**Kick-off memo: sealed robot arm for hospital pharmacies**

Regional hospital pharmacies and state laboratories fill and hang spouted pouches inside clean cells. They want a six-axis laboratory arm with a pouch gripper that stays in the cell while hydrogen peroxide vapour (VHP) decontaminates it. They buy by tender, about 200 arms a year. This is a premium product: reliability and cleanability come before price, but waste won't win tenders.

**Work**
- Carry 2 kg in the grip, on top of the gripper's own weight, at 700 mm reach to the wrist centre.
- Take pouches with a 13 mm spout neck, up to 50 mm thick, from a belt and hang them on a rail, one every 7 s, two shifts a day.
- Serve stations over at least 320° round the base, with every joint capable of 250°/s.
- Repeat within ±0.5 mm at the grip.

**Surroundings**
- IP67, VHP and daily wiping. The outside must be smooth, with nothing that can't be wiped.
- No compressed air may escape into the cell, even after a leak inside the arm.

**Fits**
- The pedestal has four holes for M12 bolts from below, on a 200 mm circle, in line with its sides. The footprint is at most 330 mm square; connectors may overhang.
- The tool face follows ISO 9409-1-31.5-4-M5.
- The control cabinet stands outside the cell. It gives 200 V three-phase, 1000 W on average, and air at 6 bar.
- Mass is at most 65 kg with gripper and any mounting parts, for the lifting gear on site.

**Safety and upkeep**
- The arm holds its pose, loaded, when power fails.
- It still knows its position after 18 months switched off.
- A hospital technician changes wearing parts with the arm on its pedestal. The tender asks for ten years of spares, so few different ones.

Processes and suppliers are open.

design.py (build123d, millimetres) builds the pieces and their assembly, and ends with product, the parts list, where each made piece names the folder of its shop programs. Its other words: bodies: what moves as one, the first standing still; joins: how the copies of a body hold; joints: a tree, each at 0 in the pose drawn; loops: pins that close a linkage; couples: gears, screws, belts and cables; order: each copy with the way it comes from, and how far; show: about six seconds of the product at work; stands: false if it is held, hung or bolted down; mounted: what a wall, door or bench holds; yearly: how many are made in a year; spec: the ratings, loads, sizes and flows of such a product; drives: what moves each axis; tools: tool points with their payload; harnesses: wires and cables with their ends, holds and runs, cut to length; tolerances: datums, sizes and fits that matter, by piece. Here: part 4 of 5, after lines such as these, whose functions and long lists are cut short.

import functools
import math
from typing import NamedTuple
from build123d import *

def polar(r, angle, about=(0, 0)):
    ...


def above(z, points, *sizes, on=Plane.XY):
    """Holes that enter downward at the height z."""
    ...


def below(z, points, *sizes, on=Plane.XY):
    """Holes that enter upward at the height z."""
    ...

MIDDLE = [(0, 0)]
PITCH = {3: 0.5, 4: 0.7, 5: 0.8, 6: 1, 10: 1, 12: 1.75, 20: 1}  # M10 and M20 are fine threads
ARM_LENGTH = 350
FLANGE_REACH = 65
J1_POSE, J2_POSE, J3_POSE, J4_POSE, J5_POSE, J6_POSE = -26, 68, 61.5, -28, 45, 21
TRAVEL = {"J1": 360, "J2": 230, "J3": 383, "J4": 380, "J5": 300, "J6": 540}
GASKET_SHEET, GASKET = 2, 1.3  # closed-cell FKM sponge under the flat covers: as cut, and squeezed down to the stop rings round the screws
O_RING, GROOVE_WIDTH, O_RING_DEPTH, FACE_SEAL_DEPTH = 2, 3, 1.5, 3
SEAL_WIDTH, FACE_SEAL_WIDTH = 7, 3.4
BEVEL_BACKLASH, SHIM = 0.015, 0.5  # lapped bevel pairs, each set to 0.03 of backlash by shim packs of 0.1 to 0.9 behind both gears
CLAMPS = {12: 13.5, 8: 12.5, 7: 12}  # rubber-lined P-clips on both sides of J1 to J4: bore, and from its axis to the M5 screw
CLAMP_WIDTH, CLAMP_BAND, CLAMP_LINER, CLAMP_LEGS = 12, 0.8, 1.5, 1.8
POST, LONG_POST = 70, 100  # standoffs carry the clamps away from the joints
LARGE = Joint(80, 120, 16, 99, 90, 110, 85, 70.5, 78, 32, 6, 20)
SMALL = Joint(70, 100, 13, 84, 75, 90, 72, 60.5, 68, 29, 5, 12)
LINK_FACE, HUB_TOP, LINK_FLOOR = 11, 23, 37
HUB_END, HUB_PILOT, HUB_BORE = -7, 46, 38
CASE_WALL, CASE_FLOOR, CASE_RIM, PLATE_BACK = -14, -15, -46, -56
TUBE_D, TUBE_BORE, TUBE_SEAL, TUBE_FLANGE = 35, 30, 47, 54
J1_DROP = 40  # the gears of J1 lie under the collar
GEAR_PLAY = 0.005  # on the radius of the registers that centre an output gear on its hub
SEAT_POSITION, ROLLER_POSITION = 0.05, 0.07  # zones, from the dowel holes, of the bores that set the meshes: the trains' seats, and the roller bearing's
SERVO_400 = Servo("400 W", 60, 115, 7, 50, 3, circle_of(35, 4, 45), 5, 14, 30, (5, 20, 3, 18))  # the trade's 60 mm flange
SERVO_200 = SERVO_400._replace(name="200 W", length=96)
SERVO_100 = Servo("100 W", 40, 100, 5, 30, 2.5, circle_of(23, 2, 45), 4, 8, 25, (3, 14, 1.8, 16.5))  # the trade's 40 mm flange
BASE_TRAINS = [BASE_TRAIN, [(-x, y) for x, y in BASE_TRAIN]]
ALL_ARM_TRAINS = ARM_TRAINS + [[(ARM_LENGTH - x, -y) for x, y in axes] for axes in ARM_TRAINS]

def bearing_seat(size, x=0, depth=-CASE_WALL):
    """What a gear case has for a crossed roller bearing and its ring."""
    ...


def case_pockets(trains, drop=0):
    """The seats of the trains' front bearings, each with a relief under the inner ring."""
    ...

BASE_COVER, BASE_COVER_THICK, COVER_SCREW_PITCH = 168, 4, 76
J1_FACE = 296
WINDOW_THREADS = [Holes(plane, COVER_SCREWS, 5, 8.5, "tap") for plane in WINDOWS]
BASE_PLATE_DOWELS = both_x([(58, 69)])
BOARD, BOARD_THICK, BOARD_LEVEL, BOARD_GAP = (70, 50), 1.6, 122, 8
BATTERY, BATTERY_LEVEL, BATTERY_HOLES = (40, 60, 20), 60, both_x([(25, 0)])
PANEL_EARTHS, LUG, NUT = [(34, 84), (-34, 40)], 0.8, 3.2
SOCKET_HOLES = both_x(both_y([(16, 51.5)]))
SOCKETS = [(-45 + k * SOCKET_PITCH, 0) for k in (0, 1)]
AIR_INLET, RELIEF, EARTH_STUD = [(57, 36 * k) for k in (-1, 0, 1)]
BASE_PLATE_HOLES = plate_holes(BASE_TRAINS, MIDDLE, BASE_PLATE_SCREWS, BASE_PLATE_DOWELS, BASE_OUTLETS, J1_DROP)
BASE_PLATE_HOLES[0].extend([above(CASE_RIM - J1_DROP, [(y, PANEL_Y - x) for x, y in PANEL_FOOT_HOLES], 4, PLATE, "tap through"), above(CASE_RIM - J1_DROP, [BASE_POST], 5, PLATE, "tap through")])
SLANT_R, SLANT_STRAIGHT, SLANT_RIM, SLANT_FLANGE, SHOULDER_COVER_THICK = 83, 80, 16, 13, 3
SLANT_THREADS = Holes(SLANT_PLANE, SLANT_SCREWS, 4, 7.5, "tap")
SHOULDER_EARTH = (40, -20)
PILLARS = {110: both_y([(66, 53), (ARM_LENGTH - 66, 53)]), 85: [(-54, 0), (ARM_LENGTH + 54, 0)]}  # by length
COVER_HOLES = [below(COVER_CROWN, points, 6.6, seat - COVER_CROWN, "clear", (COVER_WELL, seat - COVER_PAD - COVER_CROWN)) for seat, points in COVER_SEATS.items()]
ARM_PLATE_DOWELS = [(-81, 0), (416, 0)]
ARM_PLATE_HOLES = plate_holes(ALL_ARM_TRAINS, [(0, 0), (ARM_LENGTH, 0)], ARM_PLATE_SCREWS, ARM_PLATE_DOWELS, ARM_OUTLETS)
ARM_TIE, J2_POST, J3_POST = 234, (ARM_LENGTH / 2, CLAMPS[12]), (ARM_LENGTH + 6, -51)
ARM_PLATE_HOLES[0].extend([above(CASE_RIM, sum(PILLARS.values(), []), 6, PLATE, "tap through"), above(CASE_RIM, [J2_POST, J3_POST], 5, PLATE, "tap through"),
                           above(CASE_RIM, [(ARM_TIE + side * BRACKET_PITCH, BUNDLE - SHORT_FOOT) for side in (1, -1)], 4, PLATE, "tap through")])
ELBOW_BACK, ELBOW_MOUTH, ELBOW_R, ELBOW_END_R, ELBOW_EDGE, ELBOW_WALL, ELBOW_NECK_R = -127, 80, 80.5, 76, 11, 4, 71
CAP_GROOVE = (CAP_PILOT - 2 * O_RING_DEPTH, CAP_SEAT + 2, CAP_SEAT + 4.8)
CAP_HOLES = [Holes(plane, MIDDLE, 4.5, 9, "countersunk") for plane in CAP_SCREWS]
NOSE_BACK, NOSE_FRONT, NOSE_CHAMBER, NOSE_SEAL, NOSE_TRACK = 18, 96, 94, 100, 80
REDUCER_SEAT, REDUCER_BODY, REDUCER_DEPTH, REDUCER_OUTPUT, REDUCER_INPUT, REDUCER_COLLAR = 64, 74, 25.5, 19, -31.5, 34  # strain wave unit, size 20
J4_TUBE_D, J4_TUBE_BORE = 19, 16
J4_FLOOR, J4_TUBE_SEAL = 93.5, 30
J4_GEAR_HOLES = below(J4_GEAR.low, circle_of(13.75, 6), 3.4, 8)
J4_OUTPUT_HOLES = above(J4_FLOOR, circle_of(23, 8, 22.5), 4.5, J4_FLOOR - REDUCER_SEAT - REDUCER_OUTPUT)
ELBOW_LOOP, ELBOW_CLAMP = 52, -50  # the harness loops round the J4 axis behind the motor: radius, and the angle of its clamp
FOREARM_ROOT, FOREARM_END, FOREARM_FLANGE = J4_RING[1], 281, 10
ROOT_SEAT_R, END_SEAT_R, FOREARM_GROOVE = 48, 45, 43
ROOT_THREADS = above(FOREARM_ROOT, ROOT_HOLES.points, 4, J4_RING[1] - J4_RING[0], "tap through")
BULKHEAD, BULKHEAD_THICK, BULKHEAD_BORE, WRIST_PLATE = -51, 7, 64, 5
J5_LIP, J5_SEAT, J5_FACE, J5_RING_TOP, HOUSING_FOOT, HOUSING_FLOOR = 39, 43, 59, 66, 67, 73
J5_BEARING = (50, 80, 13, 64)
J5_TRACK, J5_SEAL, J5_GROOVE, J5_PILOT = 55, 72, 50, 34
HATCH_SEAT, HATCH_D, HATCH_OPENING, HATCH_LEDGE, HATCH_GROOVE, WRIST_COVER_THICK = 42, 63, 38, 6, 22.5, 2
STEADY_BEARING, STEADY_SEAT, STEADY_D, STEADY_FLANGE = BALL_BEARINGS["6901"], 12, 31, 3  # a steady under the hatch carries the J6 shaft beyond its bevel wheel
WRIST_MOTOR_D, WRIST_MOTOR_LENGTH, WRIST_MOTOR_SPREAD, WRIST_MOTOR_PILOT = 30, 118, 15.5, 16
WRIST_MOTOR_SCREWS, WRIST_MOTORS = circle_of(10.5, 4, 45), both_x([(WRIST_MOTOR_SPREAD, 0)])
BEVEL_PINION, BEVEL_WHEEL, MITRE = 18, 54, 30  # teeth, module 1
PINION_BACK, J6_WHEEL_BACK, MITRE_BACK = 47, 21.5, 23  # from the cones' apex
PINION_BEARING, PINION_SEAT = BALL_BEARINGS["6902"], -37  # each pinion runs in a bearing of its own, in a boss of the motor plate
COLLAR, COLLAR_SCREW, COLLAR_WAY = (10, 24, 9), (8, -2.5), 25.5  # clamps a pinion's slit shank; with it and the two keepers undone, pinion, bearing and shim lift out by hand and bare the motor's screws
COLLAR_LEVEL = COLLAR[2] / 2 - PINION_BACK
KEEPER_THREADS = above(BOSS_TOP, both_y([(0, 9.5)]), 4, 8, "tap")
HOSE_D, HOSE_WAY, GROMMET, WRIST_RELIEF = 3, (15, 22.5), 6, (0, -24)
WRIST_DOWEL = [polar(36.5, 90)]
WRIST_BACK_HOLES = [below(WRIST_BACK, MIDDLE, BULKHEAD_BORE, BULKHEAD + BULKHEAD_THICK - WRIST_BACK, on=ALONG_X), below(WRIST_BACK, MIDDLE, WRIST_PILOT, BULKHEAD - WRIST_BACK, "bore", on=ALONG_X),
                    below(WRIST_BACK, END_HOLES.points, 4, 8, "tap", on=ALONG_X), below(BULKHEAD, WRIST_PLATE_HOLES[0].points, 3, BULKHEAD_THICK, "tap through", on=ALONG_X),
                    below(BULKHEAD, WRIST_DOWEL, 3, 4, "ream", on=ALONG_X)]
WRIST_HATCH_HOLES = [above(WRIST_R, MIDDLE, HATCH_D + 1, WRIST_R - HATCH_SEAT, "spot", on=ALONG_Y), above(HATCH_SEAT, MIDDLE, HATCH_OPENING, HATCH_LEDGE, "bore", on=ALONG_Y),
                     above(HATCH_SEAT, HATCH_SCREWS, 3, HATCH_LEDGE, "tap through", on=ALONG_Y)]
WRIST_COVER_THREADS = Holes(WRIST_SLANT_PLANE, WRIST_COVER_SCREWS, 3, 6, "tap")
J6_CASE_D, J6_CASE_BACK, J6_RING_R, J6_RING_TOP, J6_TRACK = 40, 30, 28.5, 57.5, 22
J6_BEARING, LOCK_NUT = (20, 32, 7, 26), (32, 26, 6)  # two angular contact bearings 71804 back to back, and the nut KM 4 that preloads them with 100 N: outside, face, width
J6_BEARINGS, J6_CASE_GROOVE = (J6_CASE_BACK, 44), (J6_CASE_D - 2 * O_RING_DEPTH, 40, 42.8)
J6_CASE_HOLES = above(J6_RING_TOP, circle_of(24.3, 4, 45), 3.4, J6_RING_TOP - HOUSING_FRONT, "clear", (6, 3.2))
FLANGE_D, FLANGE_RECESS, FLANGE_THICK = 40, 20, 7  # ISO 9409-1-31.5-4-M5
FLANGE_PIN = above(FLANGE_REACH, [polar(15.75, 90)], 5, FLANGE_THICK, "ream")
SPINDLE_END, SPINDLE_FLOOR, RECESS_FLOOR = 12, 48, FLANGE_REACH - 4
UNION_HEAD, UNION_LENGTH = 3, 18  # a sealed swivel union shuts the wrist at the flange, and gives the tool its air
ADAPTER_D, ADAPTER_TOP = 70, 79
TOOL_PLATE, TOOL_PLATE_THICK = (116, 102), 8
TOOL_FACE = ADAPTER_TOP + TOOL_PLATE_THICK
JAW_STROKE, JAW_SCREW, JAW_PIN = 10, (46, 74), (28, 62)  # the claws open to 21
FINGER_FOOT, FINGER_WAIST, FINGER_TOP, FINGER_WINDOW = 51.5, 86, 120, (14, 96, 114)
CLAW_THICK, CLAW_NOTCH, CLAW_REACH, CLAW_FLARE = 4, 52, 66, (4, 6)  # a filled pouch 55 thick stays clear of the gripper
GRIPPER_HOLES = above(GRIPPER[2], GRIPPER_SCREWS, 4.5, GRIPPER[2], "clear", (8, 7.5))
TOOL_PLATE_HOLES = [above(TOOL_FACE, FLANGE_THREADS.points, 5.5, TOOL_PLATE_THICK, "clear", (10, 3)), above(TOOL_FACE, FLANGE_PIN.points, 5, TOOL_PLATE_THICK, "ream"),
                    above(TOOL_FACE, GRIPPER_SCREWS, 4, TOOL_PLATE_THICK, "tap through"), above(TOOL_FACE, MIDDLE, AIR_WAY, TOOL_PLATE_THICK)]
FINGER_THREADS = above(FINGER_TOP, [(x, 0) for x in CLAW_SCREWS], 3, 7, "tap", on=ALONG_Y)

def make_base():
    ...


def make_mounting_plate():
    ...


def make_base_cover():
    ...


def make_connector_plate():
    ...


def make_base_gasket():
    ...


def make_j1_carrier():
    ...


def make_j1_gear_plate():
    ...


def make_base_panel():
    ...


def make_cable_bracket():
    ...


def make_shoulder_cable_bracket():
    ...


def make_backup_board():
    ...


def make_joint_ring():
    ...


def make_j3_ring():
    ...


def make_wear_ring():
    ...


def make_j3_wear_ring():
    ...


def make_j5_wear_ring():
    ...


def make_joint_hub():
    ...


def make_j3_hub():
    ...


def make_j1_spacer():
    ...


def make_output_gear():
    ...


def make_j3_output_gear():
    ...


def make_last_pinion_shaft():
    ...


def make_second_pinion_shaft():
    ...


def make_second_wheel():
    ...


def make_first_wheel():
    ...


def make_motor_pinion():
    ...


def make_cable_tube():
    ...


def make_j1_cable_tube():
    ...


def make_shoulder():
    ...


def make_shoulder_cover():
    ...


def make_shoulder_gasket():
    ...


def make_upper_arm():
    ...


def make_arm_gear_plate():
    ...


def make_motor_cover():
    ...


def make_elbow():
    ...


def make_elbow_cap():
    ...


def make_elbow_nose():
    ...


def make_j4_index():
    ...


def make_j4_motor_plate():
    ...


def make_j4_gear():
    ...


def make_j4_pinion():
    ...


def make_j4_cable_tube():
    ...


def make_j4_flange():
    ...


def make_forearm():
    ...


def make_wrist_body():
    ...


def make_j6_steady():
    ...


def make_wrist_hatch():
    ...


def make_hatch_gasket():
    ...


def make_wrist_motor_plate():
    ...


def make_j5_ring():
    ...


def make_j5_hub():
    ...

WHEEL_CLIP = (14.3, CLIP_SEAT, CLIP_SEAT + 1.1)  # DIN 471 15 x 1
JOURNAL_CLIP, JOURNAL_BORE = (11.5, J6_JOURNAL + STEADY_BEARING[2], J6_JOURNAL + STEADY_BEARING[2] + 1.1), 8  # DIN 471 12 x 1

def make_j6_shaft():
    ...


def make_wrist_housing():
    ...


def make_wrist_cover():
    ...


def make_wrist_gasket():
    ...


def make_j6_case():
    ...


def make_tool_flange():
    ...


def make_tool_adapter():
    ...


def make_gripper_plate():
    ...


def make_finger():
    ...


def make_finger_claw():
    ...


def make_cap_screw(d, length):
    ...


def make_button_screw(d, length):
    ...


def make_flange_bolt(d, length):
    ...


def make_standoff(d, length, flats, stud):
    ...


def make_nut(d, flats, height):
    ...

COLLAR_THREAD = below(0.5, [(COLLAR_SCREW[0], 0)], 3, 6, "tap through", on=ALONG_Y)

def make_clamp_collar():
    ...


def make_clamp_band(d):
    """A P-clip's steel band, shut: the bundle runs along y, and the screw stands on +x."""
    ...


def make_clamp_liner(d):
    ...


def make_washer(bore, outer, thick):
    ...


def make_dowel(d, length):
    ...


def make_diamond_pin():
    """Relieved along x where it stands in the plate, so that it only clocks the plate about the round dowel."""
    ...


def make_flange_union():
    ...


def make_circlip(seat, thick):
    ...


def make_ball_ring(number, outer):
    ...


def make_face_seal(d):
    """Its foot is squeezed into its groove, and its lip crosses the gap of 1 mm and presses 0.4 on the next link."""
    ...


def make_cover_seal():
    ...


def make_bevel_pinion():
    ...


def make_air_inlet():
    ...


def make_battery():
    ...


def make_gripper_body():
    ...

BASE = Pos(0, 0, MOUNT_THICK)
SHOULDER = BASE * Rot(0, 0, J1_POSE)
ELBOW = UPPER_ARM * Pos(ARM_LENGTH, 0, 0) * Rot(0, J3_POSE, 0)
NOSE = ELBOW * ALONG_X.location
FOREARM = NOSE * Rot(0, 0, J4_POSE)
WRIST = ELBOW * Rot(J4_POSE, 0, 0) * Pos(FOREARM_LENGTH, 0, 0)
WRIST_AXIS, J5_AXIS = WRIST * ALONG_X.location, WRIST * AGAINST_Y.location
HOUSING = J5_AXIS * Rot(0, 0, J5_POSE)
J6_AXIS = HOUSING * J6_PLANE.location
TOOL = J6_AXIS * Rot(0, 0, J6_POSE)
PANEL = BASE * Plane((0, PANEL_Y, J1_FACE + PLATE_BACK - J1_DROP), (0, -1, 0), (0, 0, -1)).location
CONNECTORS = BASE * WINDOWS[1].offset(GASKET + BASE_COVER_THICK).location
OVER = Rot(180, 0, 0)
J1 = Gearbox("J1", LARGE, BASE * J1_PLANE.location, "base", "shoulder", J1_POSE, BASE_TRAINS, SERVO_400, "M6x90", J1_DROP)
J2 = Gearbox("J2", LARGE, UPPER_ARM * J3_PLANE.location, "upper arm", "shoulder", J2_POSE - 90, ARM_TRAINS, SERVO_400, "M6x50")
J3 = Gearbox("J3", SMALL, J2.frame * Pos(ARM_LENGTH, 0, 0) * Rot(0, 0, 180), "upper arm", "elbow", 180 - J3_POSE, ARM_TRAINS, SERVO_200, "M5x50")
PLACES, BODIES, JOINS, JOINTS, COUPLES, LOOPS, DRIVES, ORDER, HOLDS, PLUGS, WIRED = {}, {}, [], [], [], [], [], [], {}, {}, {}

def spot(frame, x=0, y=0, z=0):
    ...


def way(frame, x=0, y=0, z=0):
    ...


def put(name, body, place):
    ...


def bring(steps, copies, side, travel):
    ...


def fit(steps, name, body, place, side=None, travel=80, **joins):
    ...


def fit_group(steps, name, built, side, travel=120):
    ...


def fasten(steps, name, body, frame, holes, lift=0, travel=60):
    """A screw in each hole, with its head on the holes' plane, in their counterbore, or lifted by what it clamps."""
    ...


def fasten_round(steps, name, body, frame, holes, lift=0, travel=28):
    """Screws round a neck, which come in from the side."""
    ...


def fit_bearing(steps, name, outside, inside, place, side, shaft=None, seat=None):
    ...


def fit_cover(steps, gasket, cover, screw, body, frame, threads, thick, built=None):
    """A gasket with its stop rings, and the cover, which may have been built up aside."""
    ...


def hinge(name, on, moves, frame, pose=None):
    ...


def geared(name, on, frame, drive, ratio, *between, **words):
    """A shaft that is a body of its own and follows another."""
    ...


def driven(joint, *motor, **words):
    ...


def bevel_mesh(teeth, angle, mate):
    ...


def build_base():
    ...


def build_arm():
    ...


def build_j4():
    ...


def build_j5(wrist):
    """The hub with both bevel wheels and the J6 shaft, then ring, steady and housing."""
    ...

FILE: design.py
def build_j6(wrist):
    steps, front, back = [], way(TOOL, z=1), way(TOOL, z=-1)
    case = fit(steps, "J6 case", "wrist", J6_AXIS)
    fit(steps, f"O-ring {J6_CASE_GROOVE[0]:g}", "wrist", J6_AXIS * Pos(0, 0, sum(J6_CASE_GROOVE[1:]) / 2), back)
    for level, side in zip(J6_BEARINGS, (back, front)):
        fit_bearing(steps, "Spindle bearing", "wrist", "hand", J6_AXIS * Pos(0, 0, level), side, seat=case)
    fit(steps, f"Shaft seal {J6_TRACK}", "wrist", J6_AXIS * Pos(0, 0, J6_RING_TOP) * OVER, front, press=case)
    spindle = fit(steps, "Tool flange", "hand", TOOL, front)
    fit(steps, "Lock nut", "hand", TOOL * Pos(0, 0, J6_BEARINGS[0]) * OVER, back, glue=spindle)  # set to its preload in wet thread lock, which keeps it there
    fit(steps, "Shim 15", "hand", TOOL * Pos(0, 0, MITRE_BACK), back)
    fit(steps, "Mitre gear", "hand", TOOL, back, glue=spindle)
    fit(steps, "Hose liner", "hand", TOOL * Pos(0, 0, SPINDLE_END) * OVER, back, press=spindle)
    fit_group(wrist, "J6 spindle", steps, front)
    fasten(wrist, "Screw M3x8", "wrist", J6_AXIS, J6_CASE_HOLES)

def build_forearm():
    motors, union, wrist, front, back = [], [], [], way(FOREARM, z=1), way(FOREARM, z=-1)
    fit(ORDER, f"O-ring {2 * FOREARM_GROOVE - O_RING}", "forearm", FOREARM * Pos(0, 0, FOREARM_ROOT - O_RING_DEPTH / 2), front)
    fit(ORDER, "Forearm", "forearm", FOREARM, front)
    fasten_round(ORDER, "Screw M4x16", "forearm", FOREARM, ROOT_THREADS, FOREARM_FLANGE)
    fit(ORDER, f"O-ring {2 * FOREARM_GROOVE - O_RING}", "forearm", FOREARM * Pos(0, 0, FOREARM_END - O_RING_DEPTH / 2), front)
    plate = fit(motors, "Wrist motor plate", "forearm", WRIST_AXIS)
    fit(motors, "Hose grommet", "forearm", WRIST_AXIS * Pos(*HOSE_WAY, BULKHEAD - WRIST_PLATE), back, snap=plate)
    fit(motors, "Dowel 3x8", "forearm", WRIST_AXIS * Pos(*WRIST_DOWEL[0], BULKHEAD - WRIST_PLATE), front, press=plate)
    fasten(motors, "Relief valve", "forearm", WRIST_AXIS, below(BULKHEAD - WRIST_PLATE, [WRIST_RELIEF], 10, WRIST_PLATE))
    for name, side, angle in (("J5", -1, J5_POSE), ("J6", 1, J5_POSE - bevel_mesh(MITRE, J6_POSE, MITRE))):
        body, flange = name + " pinion", WRIST_AXIS * Pos(side * WRIST_MOTOR_SPREAD, 0, BULKHEAD - WRIST_PLATE)
        apex = WRIST * Plane((0, side * WRIST_MOTOR_SPREAD, 0), (0, -1, 0), (-1, 0, 0)).location * Rot(0, 0, bevel_mesh(BEVEL_WHEEL, angle + 180, BEVEL_PINION))
        case, output = bring(motors, [put(name + " gear motor case", "forearm", flange), put(name + " gear motor output", body, apex * Pos(0, 0, WRIST_PLATE - BULKHEAD) * OVER)], back, 160)
        fasten(motors, "Screw M3x10", "forearm", flange, above(WRIST_PLATE, WRIST_MOTOR_SCREWS, 3, WRIST_PLATE))
        seat, ring, built = WRIST_AXIS * Pos(side * WRIST_MOTOR_SPREAD, 0, PINION_SEAT), WRIST_AXIS * Pos(side * WRIST_MOTOR_SPREAD, 0, COLLAR_LEVEL) * Rot(0, 90 + 90 * side, 0), []
        collar = fit(built, "Clamp collar", body, ring)
        fit(built, "Screw M3x8", body, ring * Pos(*COLLAR_SCREW) * Rot(90, 0, 0), way(ring, y=-1))
        fit_group(motors, name + " collar", built, front)
        fit(motors, "Shim 25", "forearm", seat * Pos(0, 0, -SHIM), front)
        built = []
        pinion = fit(built, "Bevel pinion", body, apex, clamp=output)  # its flat carries the torque, and the collar takes up the play
        JOINS.append([collar, pinion, "clamp"])
        fit_bearing(built, "Bearing 6902", "forearm", body, seat, back, pinion)
        fit_group(motors, body, built, front)
        geared(body, "forearm", flange, "J5" if name == "J5" else "J6 wheel", BEVEL_WHEEL / BEVEL_PINION, pinion, name + " bevel wheel-1")
        driven(name, case, output, **({"with": "J5"} if name == "J6" else {}))
        PLUGS[name] = [{"on": case, "by": plug, "at": spot(flange, 0, y, -WRIST_MOTOR_LENGTH), "out": back, "row": way(flange, x=1), "keyed": "numbered sleeve"} for plug, y in (("JST PH 6", -5), ("JST GH 6", 5))]
    fasten(motors, "Keeper washer", "forearm", WRIST_AXIS, KEEPER_THREADS, SHIM)
    fasten(motors, "Button screw M4x8", "forearm", WRIST_AXIS, KEEPER_THREADS, SHIM + 1)
    fit(wrist, "Wrist body", "forearm", WRIST)
    build_j5(wrist)
    build_j6(wrist)
    fit_group(wrist, "wrist motors", motors, back)
    fasten(wrist, "Screw M3x10", "forearm", WRIST, WRIST_BACK_HOLES[3], WRIST_PLATE, 140)
    WIRED["Wrist"] = fit(union, "Flange union", "hand", TOOL * Pos(0, 0, RECESS_FLOOR - UNION_HEAD))
    fit_group(wrist, "union with its hose", union, way(TOOL, z=1))  # the hose is threaded from the flange backward
    fit_group(ORDER, "wrist", wrist, front, 140)
    fasten_round(ORDER, "Screw M4x16", "forearm", WRIST, WRIST_BACK_HOLES[2], FOREARM_FLANGE)


def build_gripper():
    steps, front, back, face = [], way(TOOL, z=1), way(TOOL, z=-1), TOOL * Pos(0, 0, TOOL_FACE)
    fit(ORDER, f"O-ring {FLANGE_RECESS - 2 * O_RING}", "hand", TOOL * Pos(0, 0, RECESS_FLOOR + O_RING_DEPTH / 2), front)
    adapter = fit(ORDER, "Tool adapter", "hand", TOOL, front)
    fit(ORDER, "Dowel 5x24", "hand", TOOL * Pos(*FLANGE_PIN.points[0], FLANGE_REACH - 5), front, press=adapter)
    fit(ORDER, "O-ring 10", "hand", TOOL * Pos(0, 0, ADAPTER_TOP - O_RING_DEPTH / 2), front)
    fit(ORDER, "Gripper plate", "hand", TOOL, front)
    fasten(ORDER, "Button screw M5x25", "hand", TOOL, TOOL_PLATE_HOLES[0])
    fit(ORDER, "O-ring 10", "hand", face * Pos(0, 0, -O_RING_DEPTH / 2), front)
    body, *jaws = bring(steps, [put("Gripper body", "hand", face), put("Gripper left jaw", "left jaw", face), put("Gripper right jaw", "right jaw", face)], None, 0)
    for side, name, jaw in zip((1, -1), ("left jaw", "right jaw"), jaws):
        finger = face * Pos(0, 0, -TOOL_PLATE_THICK / 2) * Rot(0, 90 - 90 * side, 0)
        fit(steps, "Dowel 5x16", name, face * Pos(side * JAW_PIN[0], JAW_PIN[1], -TOOL_PLATE_THICK), back, press=jaw)
        fit(steps, "Finger", name, finger, back)
        fasten(steps, "Screw M4x16", name, face, below(-TOOL_PLATE_THICK, [(side * JAW_SCREW[0], JAW_SCREW[1])], 4, 10))
        fit(steps, "Finger claw", name, face * Pos(0, FINGER_TOP + CLAW_THICK / 2, -TOOL_PLATE_THICK / 2) * Rot(90, 90 - 90 * side, 0), way(TOOL, y=1))
        fasten(steps, "Screw M3x10", name, finger, FINGER_THREADS, CLAW_THICK)
        JOINTS.append({"name": name, "type": "slide", "on": "hand", "moves": name, "at": spot(face, side * 35, 44, 10), "axis": way(TOOL, x=side), "range": [0, JAW_STROKE]})
        DRIVES.append({"joint": name, "by": [body, jaw], "rated": 55, "peak": 65, "speed": 120})
    fit_group(ORDER, "gripper", steps, front)
    fasten(ORDER, "Screw M4x20", "hand", face, GRIPPER_HOLES)


def close_up():
    """The connector plate, and the covers that go on after the harness."""
    plate, cap, out, back = [], [], way(CONNECTORS, z=1), way(J2.frame, z=-1)
    fit(plate, "Connector plate", "base", CONNECTORS * Pos(0, 0, -BASE_COVER_THICK))
    for name, at in zip(("Power socket", "Signal socket"), SOCKETS):
        fit(plate, name, "base", CONNECTORS * Pos(*at), out)
        fasten(plate, "Screw M4x8", "base", CONNECTORS * Pos(*at), above(4, SOCKET_HOLES, 4.5, 4))
    fasten(plate, "Air inlet", "base", CONNECTORS, above(0, [AIR_INLET], 10, 0))
    fasten(plate, "Relief valve", "base", CONNECTORS, above(0, [RELIEF], 10, 0))  # if the hose fails, its air leaves here, to be piped out of the clean zone
    fasten(plate, "Earth stud", "base", CONNECTORS, below(-BASE_COVER_THICK, [EARTH_STUD], 4, 0), LUG)
    for k in (0, 1):  # the installer's strap goes between the two
        fit(plate, "Earth nut", "base", CONNECTORS * Pos(*EARTH_STUD, k * NUT), out)
    fit_cover(ORDER, "Base gasket", "connectors", "Flange bolt M5x12", "base", BASE, WINDOW_THREADS[1], BASE_COVER_THICK, plate)
    fit_cover(ORDER, "Base gasket", "Base cover", "Flange bolt M5x12", "base", BASE, WINDOW_THREADS[0], BASE_COVER_THICK)
    fit_cover(ORDER, "Shoulder gasket", "Shoulder cover", "Button screw M4x10", "shoulder", SHOULDER, SLANT_THREADS, SHOULDER_COVER_THICK)
    fit(ORDER, "Cover seal", "upper arm", J2.frame * Pos(0, 0, CASE_RIM + O_RING_DEPTH / 2), back, 130)
    fit(ORDER, "Motor cover", "upper arm", J2.frame, back, 130)
    for holes in COVER_HOLES:
        fasten(ORDER, "Flange bolt M6x25", "upper arm", J2.frame, holes)
    fit(cap, "Elbow cap", "elbow", ELBOW)
    fit(cap, f"O-ring {CAP_GROOVE[0]:g}", "elbow", NOSE * Pos(0, 0, sum(CAP_GROOVE[1:]) / 2), way(NOSE, z=1))
    fit_group(ORDER, "elbow cap", cap, way(NOSE, z=-1))
    for holes in CAP_HOLES:
        fasten(ORDER, "Sealing screw M4x12", "elbow", ELBOW, holes, travel=25)
    fit_cover(ORDER, "Hatch gasket", "Wrist hatch", "Button screw M3x12", "forearm", WRIST * Pos(0, STEADY_FLANGE, 0), WRIST_HATCH_HOLES[2], WRIST_COVER_THICK)
    fit_cover(ORDER, "Wrist gasket", "Wrist cover", "Button screw M3x8", "wrist", HOUSING, WRIST_COVER_THREADS, WRIST_COVER_THICK)


# The ranges are kept by the controller's two-channel position check; the smooth outside has no stops
hinge("J1", "base", "shoulder", J1.frame, J1_POSE)
hinge("J2", "shoulder", "upper arm", J2.frame * OVER, J2_POSE)
hinge("J3", "upper arm", "elbow", J3.frame, -J3_POSE)
hinge("J4", "elbow", "forearm", NOSE * Pos(0, 0, ELBOW_MOUTH), J4_POSE)
# J5 has the bare arm's range; the gripper meets the forearm at -127 and 137 degrees, sooner with its fingers turned inward, and the controller must keep it clear
hinge("J5", "forearm", "wrist", J5_AXIS * Pos(0, 0, J5_SEAT), J5_POSE)
hinge("J6", "wrist", "hand", J6_AXIS * Pos(0, 0, J6_BEARINGS[1]), J6_POSE)
for build in (build_base, build_arm, build_j4, build_forearm, build_gripper, close_up):
    build()

# ================================================================ wiring
# The controller stands in a cabinet of its own; its stop button opens the contactor ahead of all nine servo amplifiers and drops the brakes.
# With the arm come, for that cabinet: supply units of 48 V 10 A, 24 V 3 A and 5 V 1 A, the 48 V amplifiers of J5 and J6, and a lockable switch that cuts all but the 5 V while the battery is changed
# 200 V three-phase, cabinet amplifiers -> power socket -> J1A, J1B, J2A, J2B (2.8 A, 8.5 peak), J3A, J3B (1.6 A), J4 (0.9 A)
# 48 V three-phase, cabinet amplifiers -> power socket -> J5, J6 (1.5 A)
# 24 V, 3 A, cabinet brake relay -> power socket -> nine brakes (0.3 A each)
# 5 V, 1 A, cabinet -> signal socket -> backup board -> nine encoders (80 mA each); their data pairs and screens go straight to the signal socket
# 3.6 V, battery -> backup board -> the encoders' turn counters: 0.03 mA each with the cabinet off, next to none with it on, so two years or more. The encoders report a low battery on their data pairs
# Earth: the power socket's leading contacts -> connector plate with its stud, and base panel -> shoulder; each motor has an earth core as well
# 6 bar, cabinet valve -> air inlet -> a hose in three lengths through all six joints -> flange union -> drilled ways in adapter and plate -> gripper
# Over J1 to J4 the fine-stranded PTFE wires lie loose, without sleeve or tie, in a loop between two rubber-lined clamps, so that each twists by itself. The thickest, a 2 mm data pair,
# bears 900 degrees a metre and the hose 600; the free lengths ask 360 at J1, 260 at J2, 390 at J3 and 430 at J4
FREE_LENGTH = {"J1": 500, "J2": 445, "J3": 490, "J4": 440}
MOTOR_AMPS = {"J1A": 2.8, "J1B": 2.8, "J2A": 2.8, "J2B": 2.8, "J3A": 1.6, "J3B": 1.6, "J4": 0.9, "J5": 1.5, "J6": 1.5}
OUTER_MOTORS, BACKUP_AMPS = ["J4", "J5", "J6"], 0.00003
HOSE = {"kind": "PU hose 3x2", "d": HOSE_D}


def socket_end(name, at, count, earths=()):
    """The crimp side of a socket's insert, six contacts in a row, with the earth terminals at its ends."""
    insert = CONNECTORS * Pos(*at, -10)  # each wire ends in a crimp contact that latches in the insert
    pins = {str(k + 1): spot(insert, 4 * (k % 6 - 2.5), 5 * (k // 6 - (count - 1) // 6 / 2)) for k in range(count)}
    return {"on": name + "-1", "by": "lead", "at": spot(insert), "out": way(insert, z=-1), "row": way(insert, y=1), "pins": pins | {pin: spot(insert, y=y) for pin, y in zip(earths, (30, -30))}}


def pair_ends(side, mate):
    """One half of the plugs under the motor cover, at which the arm's harness parts from the elbow's."""
    return {name: {"by": plug, "mates": f"{mate}.{name}", "body": "upper arm", "at": spot(J2.frame, 296, -22, z), "out": way(J2.frame, x=side), "row": way(J2.frame, y=1), "after": WIRED["Elbow"]}
            for name, plug, z in (("outer power", "Micro-Fit 2x9", -104), ("outer signal", "DF11 2x9", -117), ("outer air", "fitting", -128))}


def motor_wires(motor, source, first, target, to=1):
    """Phases, earth and brake of a motor, on six pins in a row at both ends."""
    amps = MOTOR_AMPS[motor]
    cores = (("U", "red", amps), ("V", "white", amps), ("W", "black", amps), ("PE", "green-yellow", 0), ("BRAKE+", "yellow", 0.3), ("BRAKE-", "brown", 0.3))
    return [["PE" if net == "PE" else f"{motor}_{net}", f"{source}.{first + k}", f"{target}.{to + k}", f"{'AWG26' if k > 3 else 'AWG22' if amps > 2 else 'AWG24'} PTFE flex {colour}", load]
            for k, (net, colour, load) in enumerate(cores)]


def encoder_cables(motor, supply, supply_pins, data, first, target, to=1):
    """An encoder's twisted supply, and its data pair, whose screen is carried through every plug."""
    feeds = zip((("+5V", "red", 0.08), ("GND", "black", 0.08), ("VBAT", "orange", BACKUP_AMPS)), supply_pins)
    lines = (("SD+", "blue", 0.02), ("SD-", "violet", 0.02), ("SCREEN", "grey", 0))
    return [{"kind": "3x0.08 twisted, PTFE robot cable", "d": 1.5, "from": supply, "to": target, "cores": [[net, str(pin), str(to + k), colour, load] for k, ((net, colour, load), pin) in enumerate(feeds)]},
            {"kind": "3x0.08 screened twisted pair with drain wire, PTFE robot cable", "d": 2, "from": data, "to": target,
             "cores": [[f"{motor}_{net}", str(first + k), str(to + 3 + k), colour, load] for k, (net, colour, load) in enumerate(lines)]}]


def along(frame, *points):
    return [spot(frame, *point) for point in points]


def arm_harness():
    ends = {"power": socket_end("Power socket", SOCKETS[0], 6 * len(MOTOR_AMPS), ("PE1", "PE2")), "signal": socket_end("Signal socket", SOCKETS[1], 3 * len(MOTOR_AMPS) + 2),
            "feed": {"board": "Backup board-1", "ref": "J1"}, "encoders": {"board": "Backup board-1", "ref": "J3"},
            "stud": {"on": "Earth stud-1", "by": "ring M4", "at": spot(CONNECTORS, *EARTH_STUD, -BASE_COVER_THICK), "out": way(CONNECTORS, y=-1), "row": way(CONNECTORS, z=-1)},
            "bond": {"on": "Earth screw-3", "by": "ring M4", "at": spot(SHOULDER, *SHOULDER_EARTH, J1_FACE + LINK_FLOOR), "out": way(SHOULDER, y=1), "row": [0, 0, 1]},
            "air": {"on": "Air inlet-1", "by": "fitting", "at": spot(CONNECTORS, *AIR_INLET, -16), "out": way(CONNECTORS, z=-1)}} | pair_ends(-1, "Elbow")
    for k, name in enumerate(("earth", "frame")):
        ends[name] = {"on": f"Earth screw-{k + 1}", "by": "ring M4", "at": spot(PANEL, 0, *PANEL_EARTHS[k]), "out": way(PANEL, y=1 - 2 * k), "row": way(PANEL, x=-1)}
    wires = [["+5V_IN", "signal.28", "feed.1", "AWG24 PTFE red", 0.8], ["GND", "signal.29", "feed.2", "AWG24 PTFE black", 0.8], ["PE", "power.PE1", "stud.1", "1.5 mm2 green-yellow", 0],
             ["PE", "power.PE2", "earth.1", "1.5 mm2 green-yellow", 0], ["PE", "frame.1", "bond.1", "AWG18 PTFE flex green-yellow", 0]]
    cables = [HOSE | {"from": "air", "to": "outer air"}]
    holds = {hold: HOLDS[hold] for hold in ("base", "J1", "shoulder", "J2", "arm")} | {"inlet": {"at": spot(BASE, 0, 70, 78), "along": [0, -0.6, 0.8]}}
    runs = [["power", 95, "inlet"], ["signal", 85, "inlet"], ["air", 100, "inlet"], ["stud", 115, "inlet"], ["inlet", 165, spot(BASE, -55, -8, 72), "earth"], ["inlet", 80, "base"],
            ["base", 148, *along(BASE, (34, -10, 140), (53, -32, 168)), "J1"], ["base", 190, *along(BASE, (36, -12, 118), (68, -45, 105), (50, -80, 92)), "feed"],
            ["encoders", 170, *along(BASE, (15, -88, 90), (40, -80, 150)), "J1"], ["frame", 55, "J1"],
            ["J1", FREE_LENGTH["J1"], *along(BASE, (52, -49, 58), (26, -25, 22), (0, 0, 58)), *along(J1.frame, (0, 0, -95), (0, 0, 25)), "shoulder"],
            ["shoulder", FREE_LENGTH["J2"], *along(J2.frame, (0, 0, 60), (0, 0, 20), (0, 0, -55), (0, 0, -98), (38, 0, -134), (105, 0, -134)), "J2"],
            ["shoulder", 135, spot(SHOULDER, 35, 35, J1_FACE + 75), "bond"], ["J2", 75, "arm"], *[["arm", 80, end] for end in pair_ends(-1, "Elbow")]]
    for k, motor in enumerate(MOTOR_AMPS):
        if motor in OUTER_MOTORS:
            plug, encoder, to = "outer power", "outer signal", 6 * OUTER_MOTORS.index(motor) + 1
        else:
            plug, encoder, to = motor, motor + "E", 1
            ends[plug], ends[encoder] = PLUGS[motor]
            branch = {"J1": ["inlet", 85], "J2": ["J2", 80], "J3": ["arm", 90, spot(J2.frame, ARM_TIE + 14, -2, -120)]}[motor[:2]]
            runs += [[*branch, plug], [*branch, encoder]]
        wires += motor_wires(motor, "power", 6 * k + 1, plug, to)
        cables += encoder_cables(motor, "encoders", (1 + k, 10 + k, 20 + k), "signal", 3 * k + 1, encoder, to)
    return {"name": "Arm", "after": WIRED["Arm"], "ends": ends, "holds": holds, "runs": runs, "wires": wires, "cables": cables}


def forearm_loop(first):
    """Slack behind the wrist motors: it reaches 40 mm out of the forearm's front, where the wrist is plugged before it slides in."""
    return [spot(FOREARM, *polar(22, first + angle), z) for angle, z in ((0, 149), (-90, 148), (-180, 147), (-240, 149))]


def union_end(side, mate):
    return {"by": "fitting", "mates": mate + ".union", "body": "forearm", "at": spot(FOREARM, 0, 22, 172), "out": way(FOREARM, z=side), "after": "@wrist"}


def elbow_harness():
    """Laid through the elbow's open back: one end goes through J3 to the motor cover, the other down J4."""
    ends = pair_ends(1, "Arm") | {"union": union_end(-1, "Wrist")}
    holds = {hold: HOLDS[hold] for hold in ("J3", "elbow", "forearm")}
    j3_loop = [(*polar(r, angle), z) for r, angle, z in ((39, 135, -132), (38, 180, -132), (38, 225, -134), (36, 270, -138), (28, 320, -138), (10, 350, -124))]
    j4_loop = [(*polar(ELBOW_LOOP - inset, ELBOW_CLAMP - angle), z) for inset, angle, z in ((0, 45, -100), (0, 90, -104), (0, 135, -106), (2, 180, -108), (10, 225, -110), (28, 270, -108))]
    runs = [*[[end, 70, "J3"] for end in pair_ends(1, "Arm")], ["forearm", 185, *forearm_loop(20), "union"],
            ["J3", FREE_LENGTH["J3"], *along(J3.frame, *j3_loop, (0, 0, -95), (0, 0, -55), (0, 0, 25), (0, 0, 55)), *along(NOSE, (42, 12, -28), (48, 22, -68), (54, -4, -94)), "elbow"],
            ["elbow", FREE_LENGTH["J4"], *along(NOSE, *j4_loop, (0, 0, -75), (0, 0, -30), (0, 0, 5), (0, 0, J4_FLOOR)), "forearm"]]
    wires, cables = [], [HOSE | {"from": "outer air", "to": "union"}]
    for k, motor in enumerate(OUTER_MOTORS):
        ends[motor], ends[motor + "E"] = PLUGS[motor]
        wires += motor_wires(motor, "outer power", 6 * k + 1, motor)
        cables += encoder_cables(motor, "outer signal", range(6 * k + 1, 6 * k + 4), "outer signal", 6 * k + 4, motor + "E")
        branch = ["elbow", 100, spot(NOSE, -5, -58, -84)] if motor == "J4" else ["forearm", 185, *forearm_loop(90 + 180 * (motor == "J6"))]
        runs += [[*branch, motor], [*branch, motor + "E"]]
    return {"name": "Elbow", "after": WIRED["Elbow"], "ends": ends, "holds": holds, "runs": runs, "wires": wires, "cables": cables}


def wrist_hose():
    """The length that wears; it runs between two push-in unions, behind the wrist motors and in the flange, where a swivel takes the turns of J6."""
    ends = {"union": union_end(1, "Elbow"), "flange": {"on": "Flange union-1", "by": "fitting", "at": spot(TOOL, z=RECESS_FLOOR - UNION_HEAD - UNION_LENGTH), "out": way(TOOL, z=-1)}}
    run = ["union", 355, *along(WRIST_AXIS, (8, 21, -130), (*HOSE_WAY, -70), (*HOSE_WAY, -44)), *along(WRIST, (-24, 23, 20), (-10, 31, 10), (0, 20, 0)), spot(J5_AXIS, z=78), spot(J6_AXIS, z=18), "flange"]
    return {"name": "Wrist", "after": WIRED["Wrist"], "ends": ends, "runs": [run], "cables": [HOSE | {"from": "union", "to": "flange"}]}


def battery_harness():
    lead = {"on": "Battery-1", "by": "lead", "at": spot(PANEL, 16, BATTERY[0] / 2, BATTERY_LEVEL + 18), "out": way(PANEL, y=1), "row": way(PANEL, z=1), "pitch": 3}
    return {"name": "Battery", "after": "Battery-1", "ends": {"battery": lead, "board": {"board": "Backup board-1", "ref": "J2"}},
            "runs": [["battery", 90, spot(PANEL, 34, 42, BOARD_LEVEL - 28), "board"]],
            "wires": [["BAT+", "battery.1", "board.1", "AWG26 red", 9 * BACKUP_AMPS], ["GND", "battery.2", "board.2", "AWG26 black", 9 * BACKUP_AMPS]]}


# ================================================================ pieces
CAST, BAR, SHEET, GEAR_STEEL, SHAFT_STEEL, STAINLESS, FKM = "aluminium A356", "aluminium 6061-T6", "aluminium 5052-H32", "nitriding steel 31CrMoV9", "alloy steel 42CrMo4", "stainless steel 316", "rubber FKM"
WHITE, DARK = "#f1ead2 paint", "#17161a paint"
MADE = {(CAST, WHITE): ["Base", "J1 carrier", "Shoulder", "Upper arm", "Motor cover", "Elbow", "Forearm", "Wrist body", "Wrist housing"],
        (BAR, WHITE): ["Elbow nose", "Elbow cap"],
        (BAR, DARK): ["Mounting plate", "Joint ring", "J3 ring", "J5 ring", "J6 case"],
        (BAR, "black hard anodised aluminium"): ["J4 flange"],  # J4's face seal runs straight on it
        (BAR, "aluminium"): ["J1 gear plate", "Arm gear plate", "J1 spacer", "Cable tube", "J1 cable tube", "J4 cable tube", "J4 motor plate", "Wrist motor plate", "J6 steady", "Tool adapter", "Gripper plate", "Finger"],
        (SHEET, WHITE): ["Base cover", "Connector plate", "Shoulder cover", "Wrist hatch", "Wrist cover", "J4 index"],
        (GEAR_STEEL, "steel"): ["Output gear", "J3 output gear", "Last pinion shaft", "Second pinion shaft", "Second wheel", "First wheel", "Motor pinion", "J4 gear", "J4 pinion"],
        (SHAFT_STEEL, "steel"): ["Joint hub", "J3 hub", "J5 hub", "J6 shaft"],
        (STAINLESS, "stainless steel"): ["Tool flange", "Finger claw", "Cable bracket", "Shoulder cable bracket"],
        ("stainless spring steel 301", "stainless steel"): ["Wear ring", "J3 wear ring", "J5 wear ring"],
        ("foam", "black rubber"): ["Base gasket", "Shoulder gasket", "Hatch gasket", "Wrist gasket"],  # closed-cell FKM sponge
        (SHEET, "aluminium"): ["Base panel"],
        ("FR4", "green plastic"): ["Backup board"]}
PIECES = {name: {"folder": name.lower().replace(" ", "_"), "material": material, "finish": finish} for (material, finish), names in MADE.items() for name in names}


def tapped(*groups):
    return [{"male": False, "d": holes.d, "pitch": PITCH[holes.d], "from": spot(holes.plane.location, *at), "to": spot(holes.plane.location, *at, -holes.depth)} for holes in groups for at in holes.points]


def threaded(d, length):
    return [{"male": True, "d": d, "pitch": PITCH[d], "from": [0, 0, 0], "to": [0, 0, -length]}]


def buy(name, what, material, finish, grams, threads=()):
    PIECES[name] = {"bought": what, "material": material, "finish": finish, "grams": grams, **({"threads": threads} if threads else {})}


for name in PLACES:
    kind, _, size = name.removesuffix(" outer ring").removesuffix(" inner ring").rpartition(" ")
    if kind in ("Screw", "Button screw", "Dowel", "Bearing"):
        PIECES[name] = {"bought": {"Screw": "ISO4762 ", "Button screw": "ISO7380 ", "Dowel": "ISO2338 ", "Bearing": "BEARING "}[kind] + size}
    elif kind == "O-ring":
        PIECES[name] = {"bought": f"ORING {size}x{O_RING}", "material": FKM}
    elif kind == "Face seal":
        buy(name, f"axial face seal {size} x {FACE_SEAL_WIDTH} x 4, FKM", FKM, "black rubber", round(int(size) / 24))
    elif kind == "Stop ring":
        buy(name, f"shim ring {size} x {2 * int(size)} x {GASKET}, stainless A4, DIN 988", STAINLESS, "stainless steel", round(int(size) ** 2 / 41, 1))
    elif kind == "Spring pin":
        buy(name, f"slotted spring pin ISO 8752 {size.replace('x', ' x ')}, heavy duty, 26.04 kN", "spring steel", "oiled spring steel", round(0.13 * int(size[2:])))
SHAFT_SEALS = {LARGE.track: (LARGE.seal, SEAL_WIDTH), NOSE_TRACK: (NOSE_SEAL, SEAL_WIDTH), SMALL.track: (SMALL.seal, SEAL_WIDTH), J5_TRACK: (J5_SEAL, SEAL_WIDTH), TUBE_D: (TUBE_SEAL, SEAL_WIDTH),
               J6_TRACK: (32, 5), J4_TUBE_D: (J4_TUBE_SEAL, SEAL_WIDTH)}
for track, (outer, width) in SHAFT_SEALS.items():
    buy(f"Shaft seal {track}", f"rotary shaft seal {track} x {outer} x {width}, FKM", FKM, "black rubber", round((outer ** 2 - track ** 2) * width / 800))
for sizes, rating, grams in ((LARGE, 42.1, (402, 298)), (SMALL, 27.7, (200, 150)), (J5_BEARING, 20.9, (160, 110))):
    for ring, mass in zip(("outer", "inner"), grams):
        buy(f"Roller bearing {sizes[0]} {ring} ring", "crossed roller bearing {} x {} x {}, split outer ring, {} kN".format(*sizes[:3], rating), "bearing steel", "ground steel", mass)
for ring, mass in (("outer", 9), ("inner", 9)):
    buy(f"Spindle bearing {ring} ring", "angular contact ball bearing 71804, {} x {} x {}, 25 degrees, 3.7 kN".format(*J6_BEARING), "bearing steel", "ground steel", mass)
for d, grams in zip(CLAMPS, ((5.9, 1.3), (4.9, 0.9), (4.7, 0.8))):
    what = f"P-clip {d} mm, band {CLAMP_WIDTH} wide, rubber-lined steel, M5"
    buy(f"Cable clamp {d} band", what, "zinc steel", "zinc steel", grams[0])
    buy(f"Cable clamp {d} liner", what, "rubber", "black rubber", grams[1])
for servo, torque, brake, grams in ((SERVO_400, 1.27, 1.3, (1300, 330)), (SERVO_200, 0.64, 1.3, (1000, 240)), (SERVO_100, 0.32, 0.32, (520, 130))):
    what = f"AC servo motor, {servo.square} mm flange, keyed shaft {servo.shaft}, 200 V, {servo.name}, {torque} N m, with oil seal, brake {brake} N m and absolute encoder"
    buy(f"Servo {servo.name} case", what, "aluminium", "black paint", grams[0])
    buy(f"Servo {servo.name} rotor", what, "steel", "steel", grams[1])
for name, ratio, torque in (("J5", 35, 2.4), ("J6", 20, 1.35)):
    what = f"servo gear motor, 30 mm, 48 V, 50 W, {torque} N m behind its planetary gearbox of {ratio} to 1, backlash 6 arcmin, with brake and absolute encoder"
    buy(name + " gear motor case", what, "steel", "black paint", 390, tapped(above(0, WRIST_MOTOR_SCREWS, 3, 6)))
    buy(name + " gear motor output", what, "steel", "steel", 13)
REDUCER, AIR_GRIPPER = "strain wave reducer, hollow unit 20, 50 to 1, 25 N m, bore 21", f"parallel gripper, twin air cylinder, bore 12, 6 bar, spring return, stroke {JAW_STROKE} mm a jaw, air port in its foot"
buy("J4 reducer housing", REDUCER, "steel", "steel", 938)
buy("J4 reducer output", REDUCER, "steel", "steel", 276, tapped(above(REDUCER_OUTPUT, J4_OUTPUT_HOLES.points, 4, 6)))
buy("J4 reducer input", REDUCER, "steel", "steel", 120, tapped(below(REDUCER_INPUT, J4_GEAR_HOLES.points, 3, 4.5)))
for name, teeth, bore, grams in (("Bevel pinion", BEVEL_PINION, "D-bore 8, slit clamping shank", 21), ("J5 bevel wheel", BEVEL_WHEEL, "flanged", 190), ("J6 bevel wheel", BEVEL_WHEEL, "D-bore 15", 90), ("Mitre gear", MITRE, "D-bore 15", 28)):
    buy(name, f"straight bevel gear, module 1, {teeth} teeth, hardened, lapped in pairs, {bore}", "steel", "blackened steel", grams)
buy("Gripper body", AIR_GRIPPER, "aluminium", "aluminium", 380)
for side, name in ((1, "left"), (-1, "right")):
    buy(f"Gripper {name} jaw", AIR_GRIPPER, "aluminium", "aluminium", 42, tapped(below(0, [(side * JAW_SCREW[0], JAW_SCREW[1])], 4, 10)))
buy("Flange bolt M5x12", "hex flange bolt M5 x 12, stainless A4, DIN 6921", STAINLESS, "stainless steel", 4.4, threaded(5, 12))
buy("Flange bolt M6x25", "hex flange bolt M6 x 25, stainless A4, DIN 6921, self-sealing under its head", STAINLESS, "stainless steel", 9.5, threaded(6, 25))
buy("Oil plug", "screw plug DIN910 M10x1, stainless A4, self-sealing under its collar", STAINLESS, "stainless steel", 12, threaded(10, 8))
buy("Sealing screw M4x12", "countersunk screw M4 x 12, stainless A4, self-sealing under its head", STAINLESS, "stainless steel", 1.5, threaded(4, 12))
for length in PILLARS:
    buy(f"Cover pillar {length}", f"hex standoff M6 x {length}, male-female, length within 0.05", "aluminium", "aluminium", round(0.23 * length), threaded(6, 9) + tapped(above(length, MIDDLE, 6, 21)))
for length in (POST, LONG_POST):
    buy(f"Clamp standoff {length}", f"hex standoff M5 x {length}, male-female", "aluminium", "aluminium", round(0.23 * length), threaded(5, 8) + tapped(above(length, MIDDLE, 5, 17.5)))

buy("Board standoff", "hex standoff M3 x 8, male-female", "brass", "nickel", 1.6, threaded(3, 4) + tapped(above(BOARD_GAP, MIDDLE, 3, BOARD_GAP - 1)))
buy("Diamond pin", "diamond locating pin 5 g6 x 16 with press-fit shank, hardened and ground", "steel", "ground steel", 2)
buy("Hose grommet", "sealing grommet for a hole of 6 in a wall of 5, bore 3, FKM", FKM, "black rubber", 0.4)
buy("Hose liner", "flanged plain bush 8 x 10 x 5.5, flange 15, plastic", "filled pa6 with solid lubricant", "dark grey plastic", 0.37)
buy("Journal liner", "flanged plain bush 6 x 8 x 5.5, flange 11, plastic", "filled pa6 with solid lubricant", "dark grey plastic", 0.25)
buy("Flange union", "swivel bulkhead push-in union M10x1 for 3 mm hose, 500 rpm, self-sealing under its head", STAINLESS, "stainless steel", 12, threaded(10, 9))
buy("Cover seal", f"O-ring cord {O_RING} mm, FKM, vulcanised endless, 1250 long", FKM, "black rubber", 7)
buy("Lock nut", "bearing lock nut KM 4, M20x1, DIN 981", "steel", "steel", 19, tapped(above(LOCK_NUT[2], MIDDLE, J6_BEARING[0], LOCK_NUT[2])))
buy("Clamp collar", "slit clamp collar {} x {} x {}, for an M3 screw".format(*COLLAR), "steel", "blackened steel", 23, tapped(COLLAR_THREAD))
buy("Keeper washer", "large washer 4.3 x 12 x 1, ISO 7093, 300 HV", "steel", "steel", 0.8)
buy("Wave spring", "wave spring washer for a bore of 24, 23.6 x 18.5 x 0.3, free height 3, 60 N at 1.5", "spring steel", "bright steel", 0.4)
buy("Relief valve", "relief valve M10x1, opens at 0.1 bar, push-in exhaust port for 6 mm hose", STAINLESS, "stainless steel", 14, threaded(10, 5))
buy("Shim 15", "shim pack 15 x 18 x 0.5, steel, in steps of 0.02", "steel", "steel", 0.3)
buy("Shim 25", "shim pack 25 x 27.9 x 0.5, steel, in steps of 0.02", "steel", "steel", 0.5)
buy("Shim 50", "shim pack 50 x 56 x 0.5, steel, in steps of 0.02", "steel", "steel", 2)
buy("Key 5x8", "parallel key DIN6885 A 5 x 5 x 8", "steel", "steel", 1.4)
buy("Key 4x12", "parallel key DIN6885 A 4 x 4 x 12", "steel", "steel", 1.4)
buy("Circlip 15", "shaft circlip DIN 471 15 x 1, groove 14.3 x 1.1", "spring steel", "blackened steel", 0.8)
buy("Circlip 12", "shaft circlip DIN 471 12 x 1, groove 11.5 x 1.1", "spring steel", "blackened steel", 0.5)
buy("Power socket", "heavy-duty bulkhead socket, size 16 B, 72 crimp pins, 250 V 10 A, IP67", "aluminium", "dark grey paint", 230)
buy("Signal socket", "heavy-duty bulkhead socket, size 16 B, 72 crimp sleeves, gold, IP67", "aluminium", "dark grey paint", 210)
buy("Air inlet", "bulkhead push-in union M10x1, for 4 mm hose outside and 3 mm inside", STAINLESS, "stainless steel", 18, threaded(10, 6))
buy("Battery", "primary lithium thionyl chloride battery pack 3.6 V 5.2 Ah for encoder backup, in a flanged plastic case, with leads, protection diodes and PTC thermistor", "ABS", "black plastic", 60)
PIECES["Circlip 15"]["flexible"] = PIECES["Circlip 12"]["flexible"] = PIECES["Wave spring"]["flexible"] = True
PIECES |= {"Anchor bolt": {"bought": "ISO4762 M12x35"}, "Anchor washer": {"bought": "ISO7089 M12"}, "Earth screw": {"bought": "ISO4762 M4x8"},
           "Earth stud": {"bought": "ISO4762 M4x16"}, "Earth nut": {"bought": "ISO4032 M4"}, "Nut M5": {"bought": "ISO4032 M5"}}
for name, piece in PIECES.items():  # the sizes that the vapour reaches are A4-80; the others are class 12.9
    if name.startswith(("Anchor", "Earth", "Button", "Dowel", "Screw M4", "Screw M3x8", "Screw M3x10", "Screw M5x12")):
        piece |= {"material": STAINLESS, "finish": "stainless steel"}


def mesh_seats(dowels, face, side, *groups):
    """The bores of a gear case (side 1) or its plate (side -1), placed from the face and the two pin holes that they share."""
    x, y = dowels[0]
    return {"datums": [[x + 5, y, face], *[[u + 2.5, v, face + 4 * side] for u, v in dowels]],
            "features": [{"at": spot(holes.plane.location, *at, -holes.depth / 2), "d": holes.d, "size": "H7", "position": ROLLER_POSITION if holes.d >= SMALL.outer else SEAT_POSITION}
                         for holes in groups if holes.kind == "bore" for at in holes.points]}


TOLERANCES = {"J1 carrier": mesh_seats(BASE_PLATE_DOWELS, CASE_RIM - J1_DROP, 1, *bearing_seat(LARGE), *case_pockets(BASE_TRAINS, J1_DROP)),
              "J1 gear plate": mesh_seats(BASE_PLATE_DOWELS, CASE_RIM - J1_DROP, -1, *BASE_PLATE_HOLES[0], *BASE_PLATE_HOLES[1]),
              "Upper arm": mesh_seats(ARM_PLATE_DOWELS, CASE_RIM, 1, *bearing_seat(LARGE), *bearing_seat(SMALL, ARM_LENGTH), *case_pockets(ALL_ARM_TRAINS)),
              "Arm gear plate": mesh_seats(ARM_PLATE_DOWELS, CASE_RIM, -1, *ARM_PLATE_HOLES[0], *ARM_PLATE_HOLES[1]),
              "J1 spacer": {"features": [{"at": [LARGE.bore / 2 + GEAR_PLAY, 0, HUB_END + 1], "size": "H7"}, {"at": [LARGE.bore / 2, 0, HUB_END - J1_DROP + 2], "size": "h7"}]}}


AT_RAIL = (J1_POSE, J2_POSE, -J3_POSE, J4_POSE, J5_POSE, J6_POSE)
ON_BELT, LIFTED = (-70, 62, -82, 0, -36, 90), (-55, 25, -60, 0, -40, 90)


def move_to(angles, jaws, seconds):
    return {"move": {joint: angle - drawn for joint, angle, drawn in zip(TRAVEL, angles, AT_RAIL)} | {"left jaw": jaws, "right jaw": jaws}, "seconds": seconds}


def copies(name, piece):
    return [place * piece for place in PLACES[name]]


if __name__ == "__main__":
    assembly = Compound(children=[
        *copies("Base", make_base()),  # Base
        *copies("J1 carrier", make_j1_carrier()),  # J1 carrier
        *copies("Shoulder", make_shoulder()),  # Shoulder
        *copies("Upper arm", make_upper_arm()),  # Upper arm
        *copies("Motor cover", make_motor_cover()),  # Motor cover
        *copies("Elbow", make_elbow()),  # Elbow
        *copies("Forearm", make_forearm()),  # Forearm
        *copies("Wrist body", make_wrist_body()),  # Wrist body
        *copies("Wrist housing", make_wrist_housing()),  # Wrist housing
        *copies("Elbow nose", make_elbow_nose()),  # Elbow nose
        *copies("Elbow cap", make_elbow_cap()),  # Elbow cap
        *copies("Mounting plate", make_mounting_plate()),  # Mounting plate
        *copies("Joint ring", make_joint_ring()),  # Joint ring
        *copies("J3 ring", make_j3_ring()),  # J3 ring
        *copies("J4 flange", make_j4_flange()),  # J4 flange
        *copies("J5 ring", make_j5_ring()),  # J5 ring
        *copies("J6 case", make_j6_case()),  # J6 case
        *copies("J1 gear plate", make_j1_gear_plate()),  # J1 gear plate
        *copies("Arm gear plate", make_arm_gear_plate()),  # Arm gear plate
        *copies("J1 spacer", make_j1_spacer()),  # J1 spacer
        *copies("Cable tube", make_cable_tube()),  # Cable tube
        *copies("J1 cable tube", make_j1_cable_tube()),  # J1 cable tube
        *copies("J4 cable tube", make_j4_cable_tube()),  # J4 cable tube
        *copies("J4 motor plate", make_j4_motor_plate()),  # J4 motor plate
        *copies("Wrist motor plate", make_wrist_motor_plate()),  # Wrist motor plate
        *copies("J6 steady", make_j6_steady()),  # J6 steady
        *copies("Tool adapter", make_tool_adapter()),  # Tool adapter
        *copies("Gripper plate", make_gripper_plate()),  # Gripper plate
        *copies("Finger", make_finger()),  # Finger
        *copies("Base cover", make_base_cover()),  # Base cover
        *copies("Connector plate", make_connector_plate()),  # Connector plate
        *copies("Shoulder cover", make_shoulder_cover()),  # Shoulder cover
        *copies("Wrist hatch", make_wrist_hatch()),  # Wrist hatch
        *copies("Wrist cover", make_wrist_cover()),  # Wrist cover
        *copies("J4 index", make_j4_index()),  # J4 index
        *copies("Output gear", make_output_gear()),  # Output gear
        *copies("J3 output gear", make_j3_output_gear()),  # J3 output gear
        *copies("Last pinion shaft", make_last_pinion_shaft()),  # Last pinion shaft
        *copies("Second pinion shaft", make_second_pinion_shaft()),  # Second pinion shaft
        *copies("Second wheel", make_second_wheel()),  # Second wheel
        *copies("First wheel", make_first_wheel()),  # First wheel
        *copies("Motor pinion", make_motor_pinion()),  # Motor pinion
        *copies("J4 gear", make_j4_gear()),  # J4 gear
        *copies("J4 pinion", make_j4_pinion()),  # J4 pinion
        *copies("Joint hub", make_joint_hub()),  # Joint hub
        *copies("J3 hub", make_j3_hub()),  # J3 hub
        *copies("J5 hub", make_j5_hub()),  # J5 hub
        *copies("J6 shaft", make_j6_shaft()),  # J6 shaft
        *copies("Tool flange", make_tool_flange()),  # Tool flange
        *copies("Finger claw", make_finger_claw()),  # Finger claw
        *copies("Cable bracket", make_cable_bracket()),  # Cable bracket
        *copies("Shoulder cable bracket", make_shoulder_cable_bracket()),  # Shoulder cable bracket
        *copies("Wear ring", make_wear_ring()),  # Wear ring
        *copies("J3 wear ring", make_j3_wear_ring()),  # J3 wear ring
        *copies("J5 wear ring", make_j5_wear_ring()),  # J5 wear ring
        *copies("Base gasket", make_base_gasket()),  # Base gasket
        *copies("Shoulder gasket", make_shoulder_gasket()),  # Shoulder gasket
        *copies("Hatch gasket", make_hatch_gasket()),  # Hatch gasket
        *copies("Wrist gasket", make_wrist_gasket()),  # Wrist gasket
        *copies("Base panel", make_base_panel()),  # Base panel
        *copies("Backup board", make_backup_board()),  # Backup board
        *copies("Air inlet", make_air_inlet()),  # Air inlet
        *copies("Anchor bolt", make_cap_screw(12, 35)),  # Anchor bolt
        *copies("Anchor washer", make_washer(13, 24, 2.5)),  # Anchor washer
        *copies("Battery", make_battery()),  # Battery
        *copies("Bearing 6001 inner ring", make_ball_ring("6001", outer=False)),  # Bearing 6001 inner ring
        *copies("Bearing 6001 outer ring", make_ball_ring("6001", outer=True)),  # Bearing 6001 outer ring
        *copies("Bearing 6802 inner ring", make_ball_ring("6802", outer=False)),  # Bearing 6802 inner ring
        *copies("Bearing 6802 outer ring", make_ball_ring("6802", outer=True)),  # Bearing 6802 outer ring
        *copies("Bearing 6900 inner ring", make_ball_ring("6900", outer=False)),  # Bearing 6900 inner ring
        *copies("Bearing 6900 outer ring", make_ball_ring("6900", outer=True)),  # Bearing 6900 outer ring
        *copies("Bearing 6901 inner ring", make_ball_ring("6901", outer=False)),  # Bearing 6901 inner ring
        *copies("Bearing 6901 outer ring", make_ball_ring("6901", outer=True)),  # Bearing 6901 outer ring
        *copies("Bearing 6902 inner ring", make_ball_ring("6902", outer=False)),  # Bearing 6902 inner ring
        *copies("Bearing 6902 outer ring", make_ball_ring("6902", outer=True)),  # Bearing 6902 outer ring
        *copies("Bevel pinion", make_bevel_pinion()),  # Bevel pinion
        *copies("Board standoff", make_standoff(3, BOARD_GAP, 5.5, 4)),  # Board standoff
        *copies("Button screw M3x6", make_button_screw(3, 6)),  # Button screw M3x6
        *copies("Button screw M3x8", make_button_screw(3, 8)),  # Button screw M3x8
        *copies("Button screw M3x12", make_button_screw(3, 12)),  # Button screw M3x12
        *copies("Button screw M4x8", make_button_screw(4, 8)),  # Button screw M4x8
        *copies("Button screw M4x10", make_button_screw(4, 10)),  # Button screw M4x10
        *copies("Button screw M5x25", make_button_screw(5, 25)),  # Button screw M5x25
        *copies("Cable clamp 7 band", make_clamp_band(7)),  # Cable clamp 7 band
        *copies("Cable clamp 7 liner", make_clamp_liner(7)),  # Cable clamp 7 liner
        *copies("Cable clamp 8 band", make_clamp_band(8)),  # Cable clamp 8 band
        *copies("Cable clamp 8 liner", make_clamp_liner(8)),  # Cable clamp 8 liner
        *copies("Cable clamp 12 band", make_clamp_band(12)),  # Cable clamp 12 band
        *copies("Cable clamp 12 liner", make_clamp_liner(12)),  # Cable clamp 12 liner
        *copies("Circlip 12", make_circlip(JOURNAL_CLIP, 1)),  # Circlip 12
        *copies("Circlip 15", make_circlip(WHEEL_CLIP, 1)),  # Circlip 15
        *copies("Clamp collar", make_clamp_collar()),  # Clamp collar
        *copies("Clamp standoff 70", make_standoff(5, POST, 10, 8)),  # Clamp standoff 70
        *copies("Clamp standoff 100", make_standoff(5, LONG_POST, 10, 8)),  # Clamp standoff 100
        *copies("Cover pillar 85", make_standoff(6, 85, 10, 9)),  # Cover pillar 85
        *copies("Cover pillar 110", make_standoff(6, 110, 10, 9)),  # Cover pillar 110
        *copies("Cover seal", make_cover_seal()),  # Cover seal
        *copies("Diamond pin", make_diamond_pin()),  # Diamond pin
        *copies("Dowel 3x8", make_dowel(3, 8)),  # Dowel 3x8
        *copies("Dowel 5x16", make_dowel(5, 16)),  # Dowel 5x16
        *copies("Dowel 5x24", make_dowel(5, 24)),  # Dowel 5x24
        *copies("Earth nut", make_nut(4, 7, NUT)),  # Earth nut
        *copies("Earth screw", make_cap_screw(4, 8)),  # Earth screw
        *copies("Earth stud", make_cap_screw(4, 16)),  # Earth stud
        *copies("Face seal 100", make_face_seal(100)),  # Face seal 100
        *copies("Face seal 136", make_face_seal(136)),  # Face seal 136
        *copies("Face seal 156", make_face_seal(156)),  # Face seal 156
        *copies("Flange bolt M5x12", make_flange_bolt(5, 12)),  # Flange bolt M5x12
        *copies("Flange bolt M6x25", make_flange_bolt(6, 25)),  # Flange bolt M6x25
        *copies("Flange union", make_flange_union()),  # Flange union
        *copies("Gripper body", make_gripper_body()),  # Gripper body
